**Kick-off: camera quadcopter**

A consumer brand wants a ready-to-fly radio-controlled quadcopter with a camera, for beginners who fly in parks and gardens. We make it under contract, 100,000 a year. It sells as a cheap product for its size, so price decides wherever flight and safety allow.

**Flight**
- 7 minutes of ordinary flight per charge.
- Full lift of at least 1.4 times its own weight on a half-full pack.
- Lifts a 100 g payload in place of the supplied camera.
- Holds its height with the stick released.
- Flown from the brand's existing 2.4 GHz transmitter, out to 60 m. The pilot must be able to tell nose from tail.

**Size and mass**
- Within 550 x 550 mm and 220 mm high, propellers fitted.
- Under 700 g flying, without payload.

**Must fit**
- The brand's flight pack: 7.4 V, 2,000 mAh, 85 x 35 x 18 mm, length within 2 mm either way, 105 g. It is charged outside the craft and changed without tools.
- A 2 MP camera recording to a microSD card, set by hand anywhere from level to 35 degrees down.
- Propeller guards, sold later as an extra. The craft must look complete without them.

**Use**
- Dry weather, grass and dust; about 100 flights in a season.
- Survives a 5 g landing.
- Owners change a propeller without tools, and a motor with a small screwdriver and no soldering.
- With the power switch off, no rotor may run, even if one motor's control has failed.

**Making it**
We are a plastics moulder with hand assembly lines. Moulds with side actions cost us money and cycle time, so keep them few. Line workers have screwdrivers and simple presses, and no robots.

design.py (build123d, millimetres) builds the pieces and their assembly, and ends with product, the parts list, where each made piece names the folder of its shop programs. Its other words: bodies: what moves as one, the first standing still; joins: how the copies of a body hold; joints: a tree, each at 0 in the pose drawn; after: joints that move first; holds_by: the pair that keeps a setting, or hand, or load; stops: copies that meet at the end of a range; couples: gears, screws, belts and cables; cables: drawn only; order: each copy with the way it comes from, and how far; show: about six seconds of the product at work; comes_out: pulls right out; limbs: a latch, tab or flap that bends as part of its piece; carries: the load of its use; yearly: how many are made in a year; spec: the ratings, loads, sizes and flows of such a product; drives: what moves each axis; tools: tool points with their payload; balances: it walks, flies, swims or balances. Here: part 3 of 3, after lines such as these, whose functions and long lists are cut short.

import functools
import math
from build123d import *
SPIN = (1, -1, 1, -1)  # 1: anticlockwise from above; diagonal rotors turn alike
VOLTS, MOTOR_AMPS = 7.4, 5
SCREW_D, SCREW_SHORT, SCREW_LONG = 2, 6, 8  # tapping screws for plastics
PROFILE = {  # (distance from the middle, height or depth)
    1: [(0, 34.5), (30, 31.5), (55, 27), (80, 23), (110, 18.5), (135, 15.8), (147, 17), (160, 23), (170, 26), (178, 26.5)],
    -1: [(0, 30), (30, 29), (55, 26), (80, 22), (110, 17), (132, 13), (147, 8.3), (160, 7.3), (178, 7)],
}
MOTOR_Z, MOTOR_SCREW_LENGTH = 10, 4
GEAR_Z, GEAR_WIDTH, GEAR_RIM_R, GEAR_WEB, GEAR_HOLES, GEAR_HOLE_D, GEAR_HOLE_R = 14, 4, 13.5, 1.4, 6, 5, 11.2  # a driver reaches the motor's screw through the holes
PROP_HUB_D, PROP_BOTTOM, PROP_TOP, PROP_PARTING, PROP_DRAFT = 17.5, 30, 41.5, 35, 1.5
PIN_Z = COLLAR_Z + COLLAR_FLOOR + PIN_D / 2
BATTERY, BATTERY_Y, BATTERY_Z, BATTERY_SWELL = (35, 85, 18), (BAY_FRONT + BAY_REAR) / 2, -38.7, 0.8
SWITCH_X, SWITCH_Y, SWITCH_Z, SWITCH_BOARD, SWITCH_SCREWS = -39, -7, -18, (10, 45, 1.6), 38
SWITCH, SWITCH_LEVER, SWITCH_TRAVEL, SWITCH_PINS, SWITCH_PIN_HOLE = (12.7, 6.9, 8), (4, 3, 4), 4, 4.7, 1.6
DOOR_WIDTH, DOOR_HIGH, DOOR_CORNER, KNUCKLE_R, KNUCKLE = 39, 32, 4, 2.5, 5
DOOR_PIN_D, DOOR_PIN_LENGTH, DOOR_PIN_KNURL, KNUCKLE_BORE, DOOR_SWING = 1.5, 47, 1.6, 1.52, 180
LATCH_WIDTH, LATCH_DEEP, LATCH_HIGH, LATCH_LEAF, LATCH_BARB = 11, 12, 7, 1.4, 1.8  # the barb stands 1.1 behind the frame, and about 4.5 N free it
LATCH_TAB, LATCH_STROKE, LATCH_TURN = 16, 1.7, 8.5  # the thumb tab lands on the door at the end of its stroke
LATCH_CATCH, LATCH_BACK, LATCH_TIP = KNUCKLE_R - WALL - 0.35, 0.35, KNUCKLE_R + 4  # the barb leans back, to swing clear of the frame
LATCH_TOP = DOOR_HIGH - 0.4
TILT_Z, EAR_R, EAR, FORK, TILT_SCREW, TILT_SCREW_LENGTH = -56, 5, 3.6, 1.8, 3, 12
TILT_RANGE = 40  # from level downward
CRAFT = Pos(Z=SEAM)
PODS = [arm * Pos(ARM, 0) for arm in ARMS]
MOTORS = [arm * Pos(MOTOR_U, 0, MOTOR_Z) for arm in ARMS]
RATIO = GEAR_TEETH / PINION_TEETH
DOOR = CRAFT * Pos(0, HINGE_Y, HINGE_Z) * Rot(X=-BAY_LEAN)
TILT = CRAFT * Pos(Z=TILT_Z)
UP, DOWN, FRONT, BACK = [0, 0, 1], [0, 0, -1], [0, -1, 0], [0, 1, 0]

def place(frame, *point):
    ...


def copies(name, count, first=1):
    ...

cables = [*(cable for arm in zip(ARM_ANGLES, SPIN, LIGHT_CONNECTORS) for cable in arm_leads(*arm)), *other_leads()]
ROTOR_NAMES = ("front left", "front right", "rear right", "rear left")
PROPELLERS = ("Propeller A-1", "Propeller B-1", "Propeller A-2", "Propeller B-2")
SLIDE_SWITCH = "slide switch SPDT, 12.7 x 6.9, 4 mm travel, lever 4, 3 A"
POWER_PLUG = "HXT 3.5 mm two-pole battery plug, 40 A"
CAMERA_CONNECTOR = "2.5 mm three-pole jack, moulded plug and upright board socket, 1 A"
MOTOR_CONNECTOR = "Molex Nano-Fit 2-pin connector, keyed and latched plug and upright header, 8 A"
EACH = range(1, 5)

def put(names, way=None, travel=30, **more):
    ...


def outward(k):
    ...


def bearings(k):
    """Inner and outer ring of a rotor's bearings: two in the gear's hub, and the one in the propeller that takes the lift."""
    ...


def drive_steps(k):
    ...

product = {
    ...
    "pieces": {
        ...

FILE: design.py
        "Door pin": {"bought": f"hinge pin {DOOR_PIN_D} x {DOOR_PIN_LENGTH}, knurled near one end", "material": "steel", "finish": "steel", "grams": 0.65},
        "Battery": {"bought": "lithium polymer battery pack 2S, 7.4 V, 2000 mAh, 25 C, with protection circuit and balance lead", "material": "lithium polymer", "finish": "#1f55c8 plastic", "grams": 105},
        "Battery plug": {"bought": POWER_PLUG, "material": "PA6", "finish": "red plastic", "grams": 2.5},
        "Power plug": {"bought": POWER_PLUG, "material": "PA6", "finish": "red plastic", "grams": 2.5},
        "Balance plug": {"bought": "JST XH 3-pin balance plug", "material": "PA6", "finish": "white plastic", "grams": 0.3},
        "Aerial": {"bought": "wire aerial 2.4 GHz, insulated solid copper", "material": "copper", "finish": "grey plastic", "grams": 0.08},
        "Light connector": {"bought": "JST PH 2-pin connector, board socket with its plug, 2 A", "material": "PA6", "finish": "white plastic", "grams": 0.25},
        "Switch connector": {"bought": "JST PH 4-pin connector, board socket with its plug, 2 A", "material": "PA6", "finish": "white plastic", "grams": 0.45},
        "Motor socket": {"bought": MOTOR_CONNECTOR, "material": "PA6", "finish": "black plastic", "grams": 0.45},
        "Motor plug": {"bought": MOTOR_CONNECTOR, "material": "PA6", "finish": "black plastic", "grams": 0.4},
        "Camera socket": {"bought": CAMERA_CONNECTOR, "material": "PA6", "finish": "black plastic", "grams": 0.8},
        "Camera plug": {"bought": CAMERA_CONNECTOR, "material": "PVC", "finish": "black plastic", "grams": 1.3},
        "Switch body": {"bought": SLIDE_SWITCH, "material": "zinc steel", "finish": "zinc steel", "grams": 1.54},
        "Switch lever": {"bought": SLIDE_SWITCH, "material": "pom", "finish": "black plastic", "grams": 0.3},
        "Camera module": {"bought": "camera module 2 MP with lens and microSD recorder, 5 to 9 V 1 W", "material": "FR4", "finish": "black plastic", "grams": 8},
        "Tilt screw": {"bought": f"ISO7045 M{TILT_SCREW}x{TILT_SCREW_LENGTH}"},
        "Tilt nut": {"bought": f"ISO10511 M{TILT_SCREW}"},
        "Motor screw": {"bought": f"ISO7045 M{SCREW_D}x{MOTOR_SCREW_LENGTH}"},  # with a locking patch on the thread
        **{f"{name} screw": {"bought": f"TAPPING {SCREW_D}x{SCREW_LONG}"} for name in ("Shell", "Leg", "Camera")},
        **{f"{name} screw": {"bought": f"TAPPING {SCREW_D}x{SCREW_SHORT}"} for name in ("Holder", "Cup", "Clip", "Socket", "Tray", "Board", "Plate", "Switch")},
    },
    "bodies": {
        "frame": ["Lower shell-1"],
        **{f"{name} rotor": [f"Main gear-{k}", PROPELLERS[k - 1], f"Spinner-{k}", *(outer for _, outer in bearings(k))] for k, name in zip(EACH, ROTOR_NAMES)},
        **{f"{name} armature": [f"Motor shaft-{k}", f"Pinion-{k}"] for k, name in zip(EACH, ROTOR_NAMES)},
        "camera": ["Camera case-1", "Camera cover-1", "Camera module-1", "Tilt screw-1", "Tilt nut-1", *copies("Camera screw", 2)],
        "door": ["Battery door-1", "Door pin-1", "Battery pad-2"],
        "battery": ["Battery-1", "Battery plug-1", "Power plug-1", "Balance plug-1"],  # the mated plug rides out on the pack, and is undone in the open
        "switch lever": ["Switch lever-1"],
    },
    "joins": [
        *(join for k in EACH for join in [
            [f"Rotor shaft-{k}", f"Motor holder-{k}", "press"],
            [f"Pinion-{k}", f"Motor shaft-{k}", "press"],
            *([outer, seat, "press"] for (_, outer), seat in zip(bearings(k), (f"Main gear-{k}", f"Main gear-{k}", PROPELLERS[k - 1]))),
            [f"Spinner-{k}", PROPELLERS[k - 1], "snap"],
            [f"Collar-{k}", f"Cross pin-{k}", "snap"],
            [f"Arm window-{k}", "Upper shell-1", "glue"],
            [f"Motor socket-{k}", f"Socket board-{k}", "solder"],
            [f"Motor plug-{k}", f"Motor socket-{k}", "snap"],
        ]),
        ["Door pin-1", "Battery door-1", "press"],
        ["Camera mount-1", "Lower shell-1", "snap"],
        ["Barometer tape-1", "Main board-1", "glue"],
        ["Barometer foam-1", "Barometer tape-1", "glue"],
        ["Battery pad-1", "Lower shell-1", "glue"],
        ["Battery pad-2", "Battery door-1", "glue"],
        ["Mount pad-1", "Camera mount-1", "glue"],
        *([name, "Main board-1", "solder"] for name in [*copies("Light connector", 4), "Switch connector-1", "Aerial-1"]),
        *([name, "Switch board-1", "solder"] for name in ("Switch body-1", "Camera socket-1")),
        ["Camera plug-1", "Camera socket-1", "press"],  # gripped by the socket's contact springs
        ["Battery plug-1", "Battery-1", "rests"],  # it hangs on the pack's leads and is tucked in above the pack
        ["Balance plug-1", "Battery-1", "rests"],  # likewise
    ],
    "joints": [
        *({"name": f"{name} rotor", "type": "hinge", "on": "frame", "moves": f"{name} rotor", "at": place(at, 0, 0, GEAR_Z), "axis": UP} for name, at in zip(ROTOR_NAMES, PODS)),
        *({"name": f"{name} motor", "type": "hinge", "on": "frame", "moves": f"{name} armature", "at": place(at, 0, 0, 0), "axis": UP} for name, at in zip(ROTOR_NAMES, MOTORS)),
        {"name": "camera tilt", "type": "hinge", "on": "frame", "moves": "camera", "at": place(TILT, 0, 0, 0), "axis": [1, 0, 0], "range": [0, TILT_RANGE], "holds_by": ["Camera case-1", "Camera mount-1"]},
        {"name": "door", "type": "hinge", "on": "frame", "moves": "door", "at": place(DOOR, 0, 0, 0), "axis": [-1, 0, 0], "range": [0, DOOR_SWING], "after": {"latch": LATCH_TURN}, "holds_by": ["Battery door-1", "Lower shell-1"]},
        {"name": "battery", "type": "slide", "on": "frame", "moves": "battery", "at": place(CRAFT, 0, 0, BATTERY_Z), "axis": BACK, "range": [0, 100], "comes_out": True, "after": {"latch": LATCH_TURN, "door": DOOR_SWING}},
        {"name": "power switch", "type": "slide", "on": "frame", "moves": "switch lever", "at": place(CRAFT, SWITCH_X, SWITCH_Y, SWITCH_Z - SWITCH[2]), "axis": BACK, "range": [0, SWITCH_TRAVEL], "holds_by": ["Switch lever-1", "Switch body-1"]},
    ],
    "limbs": [{"name": "latch", "of": "Battery door-1", "box": [[-LATCH_TAB / 2 - 0.3, KNUCKLE_R - LATCH_DEEP - 0.5, LATCH_TOP - LATCH_STROKE - 0.6], [LATCH_TAB / 2 + 0.3, LATCH_TIP + 1, DOOR_HIGH + 2]],
               "at": place(DOOR, 0, KNUCKLE_R - LATCH_DEEP + LATCH_LEAF / 2, LATCH_TOP - LATCH_HIGH / 2), "axis": [-1, 0, 0], "range": [0, LATCH_TURN]}],
    "stops": [{"joint": "camera tilt", "at": angle, "between": ["Camera case-1", "Camera mount-1"]} for angle in (0, TILT_RANGE)],
    "couples": [{"follows": f"{name} motor", "drive": f"{name} rotor", "ratio": -RATIO, "between": [f"Pinion-{k}", f"Main gear-{k}"]} for k, name in zip(EACH, ROTOR_NAMES)],
    # Motor and gearing give 8 mN m x 5.64 x 0.94 = 42 mN m at 4900 rpm. A propeller takes 23 mN m at 3400 rpm to hover,
    # and 38 mN m at 4300 rpm on a half-full pack, where the four lift 1.6 times the craft's weight.
    "drives": [{"joint": f"{name} rotor", "by": [f"Motor-{k}", f"Motor shaft-{k}"], "rated": 0.03, "peak": 0.042, "speed": 4900 * 6} for k, name in zip(EACH, ROTOR_NAMES)],
    "tools": [{"on": "Camera mount-1", "at": place(TILT, 0, 0, 0), "payload_kg": 0.1}],
    "carries": [{"on": ["Camera mount-1"], "newtons": 1.5}],
    "cables": cables,
    "order": [
        *(step for k in EACH for step in drive_steps(k)),
        {"group": "top", "steps": [put("Upper shell-1"), put(copies("Arm window", 4), DOWN),
                                   *(put(f"@drive {k}", DOWN, 50) for k in EACH), put(copies("Holder screw", 12), DOWN)]},
        {"group": "controller", "steps": [put("Main board-1"), put([*copies("Light connector", 4), "Switch connector-1", "Aerial-1", "Barometer tape-1"], UP, 10), put("Barometer foam-1", UP, 10)]},
        {"group": "pack", "steps": [put("Battery-1"), put("Balance plug-1", UP, 10), put(["Battery plug-1", "Power plug-1"], UP, 10)]},
        {"group": "door", "steps": [put("Battery door-1"), put("Battery pad-2", FRONT, 12)]},
        {"group": "switch", "steps": [put("Switch board-1"), put(["Switch body-1", "Switch lever-1"], DOWN, 10), put("Camera socket-1", DOWN, 10)]},
        {"group": "camera", "steps": [put("Camera case-1"), put("Camera module-1", [-1, 0, 0]), put("Camera cover-1", [-1, 0, 0]), put(copies("Camera screw", 2), [-1, 0, 0]),
                                      put("Camera mount-1", UP), put("Tilt screw-1", [-1, 0, 0]), put("Tilt nut-1", [1, 0, 0]), put("Mount pad-1", UP, 10)]},
        put("Lower shell-1"), put("Battery pad-1", BACK, 12),
        *(put(f"@socket {k}", UP, 20) for k in EACH), put(copies("Socket screw", 8), UP),
        put(copies("Light lens", 4), UP), put([*copies("Red light board", 2), *copies("Green light board", 2)], UP), put(copies("Wire clip", 4), UP), put(copies("Clip screw", 8), UP),
        put("@switch", UP, 45), put(copies("Switch screw", 2), UP),
        put("Tray-1", UP, 35), put(copies("Tray screw", 4), UP), put("@controller", UP), put(copies("Board screw", 4), UP), put("Lead plate-1", UP), put(copies("Plate screw", 2), UP),
        put(copies("Guard blank", 4), UP, 10), put("@top", UP, 45), put(copies("Shell screw", 12), DOWN, 55),
        put(copies("Motor plug", 4), DOWN, 10), put(copies("Motor cup", 4), DOWN), put(copies("Cup screw", 12), DOWN),
        put("@pack", BACK, 110), put("@door", BACK), put("Door pin-1", [1, 0, 0], 50),
        put(copies("Leg", 4), DOWN), put(copies("Leg screw", 8), DOWN),
        *(put(f"@propeller {k}", UP) for k in EACH),
        *(put(f"Cross pin-{k}", outward(k), 10) for k in EACH),
        *(put(f"Collar-{k}", UP, 10, turn={"at": place(PODS[k - 1], 0, 0, PIN_Z), "axis": UP, "angle": 90}) for k in EACH),
        put(copies("Spinner", 4), UP),
        put("@camera", FRONT, 60), put("Camera plug-1", DOWN, 20),
    ],
    "show": [
        {"move": {"power switch": SWITCH_TRAVEL}, "seconds": 0.4},
        {"light": True, "seconds": 0.4},
        {"move": {"camera tilt": 30}, "seconds": 0.8},  # set by hand
        {"move": {f"{name} rotor": spin * 360 for name, spin in zip(ROTOR_NAMES, SPIN)}, "seconds": 1.4, "steady": True},
        {"move": {f"{name} rotor": spin * 2880 for name, spin in zip(ROTOR_NAMES, SPIN)}, "seconds": 3.2, "steady": True},
    ],
    "spec": {"grams": 610, "volts": VOLTS, "watts": 85, "run_hours": 0.12,
             "loads": [{"on": "Upper shell-1", "newtons": 30, "way": DOWN, "at": place(CRAFT, 0, 0, PROFILE[1][0][1])},  # a landing at 5 g
                       {"on": PROPELLERS[0], "newtons": 3, "way": UP, "at": place(PODS[0], 0, 0, PROP_TOP)}]},  # one rotor's full lift
}
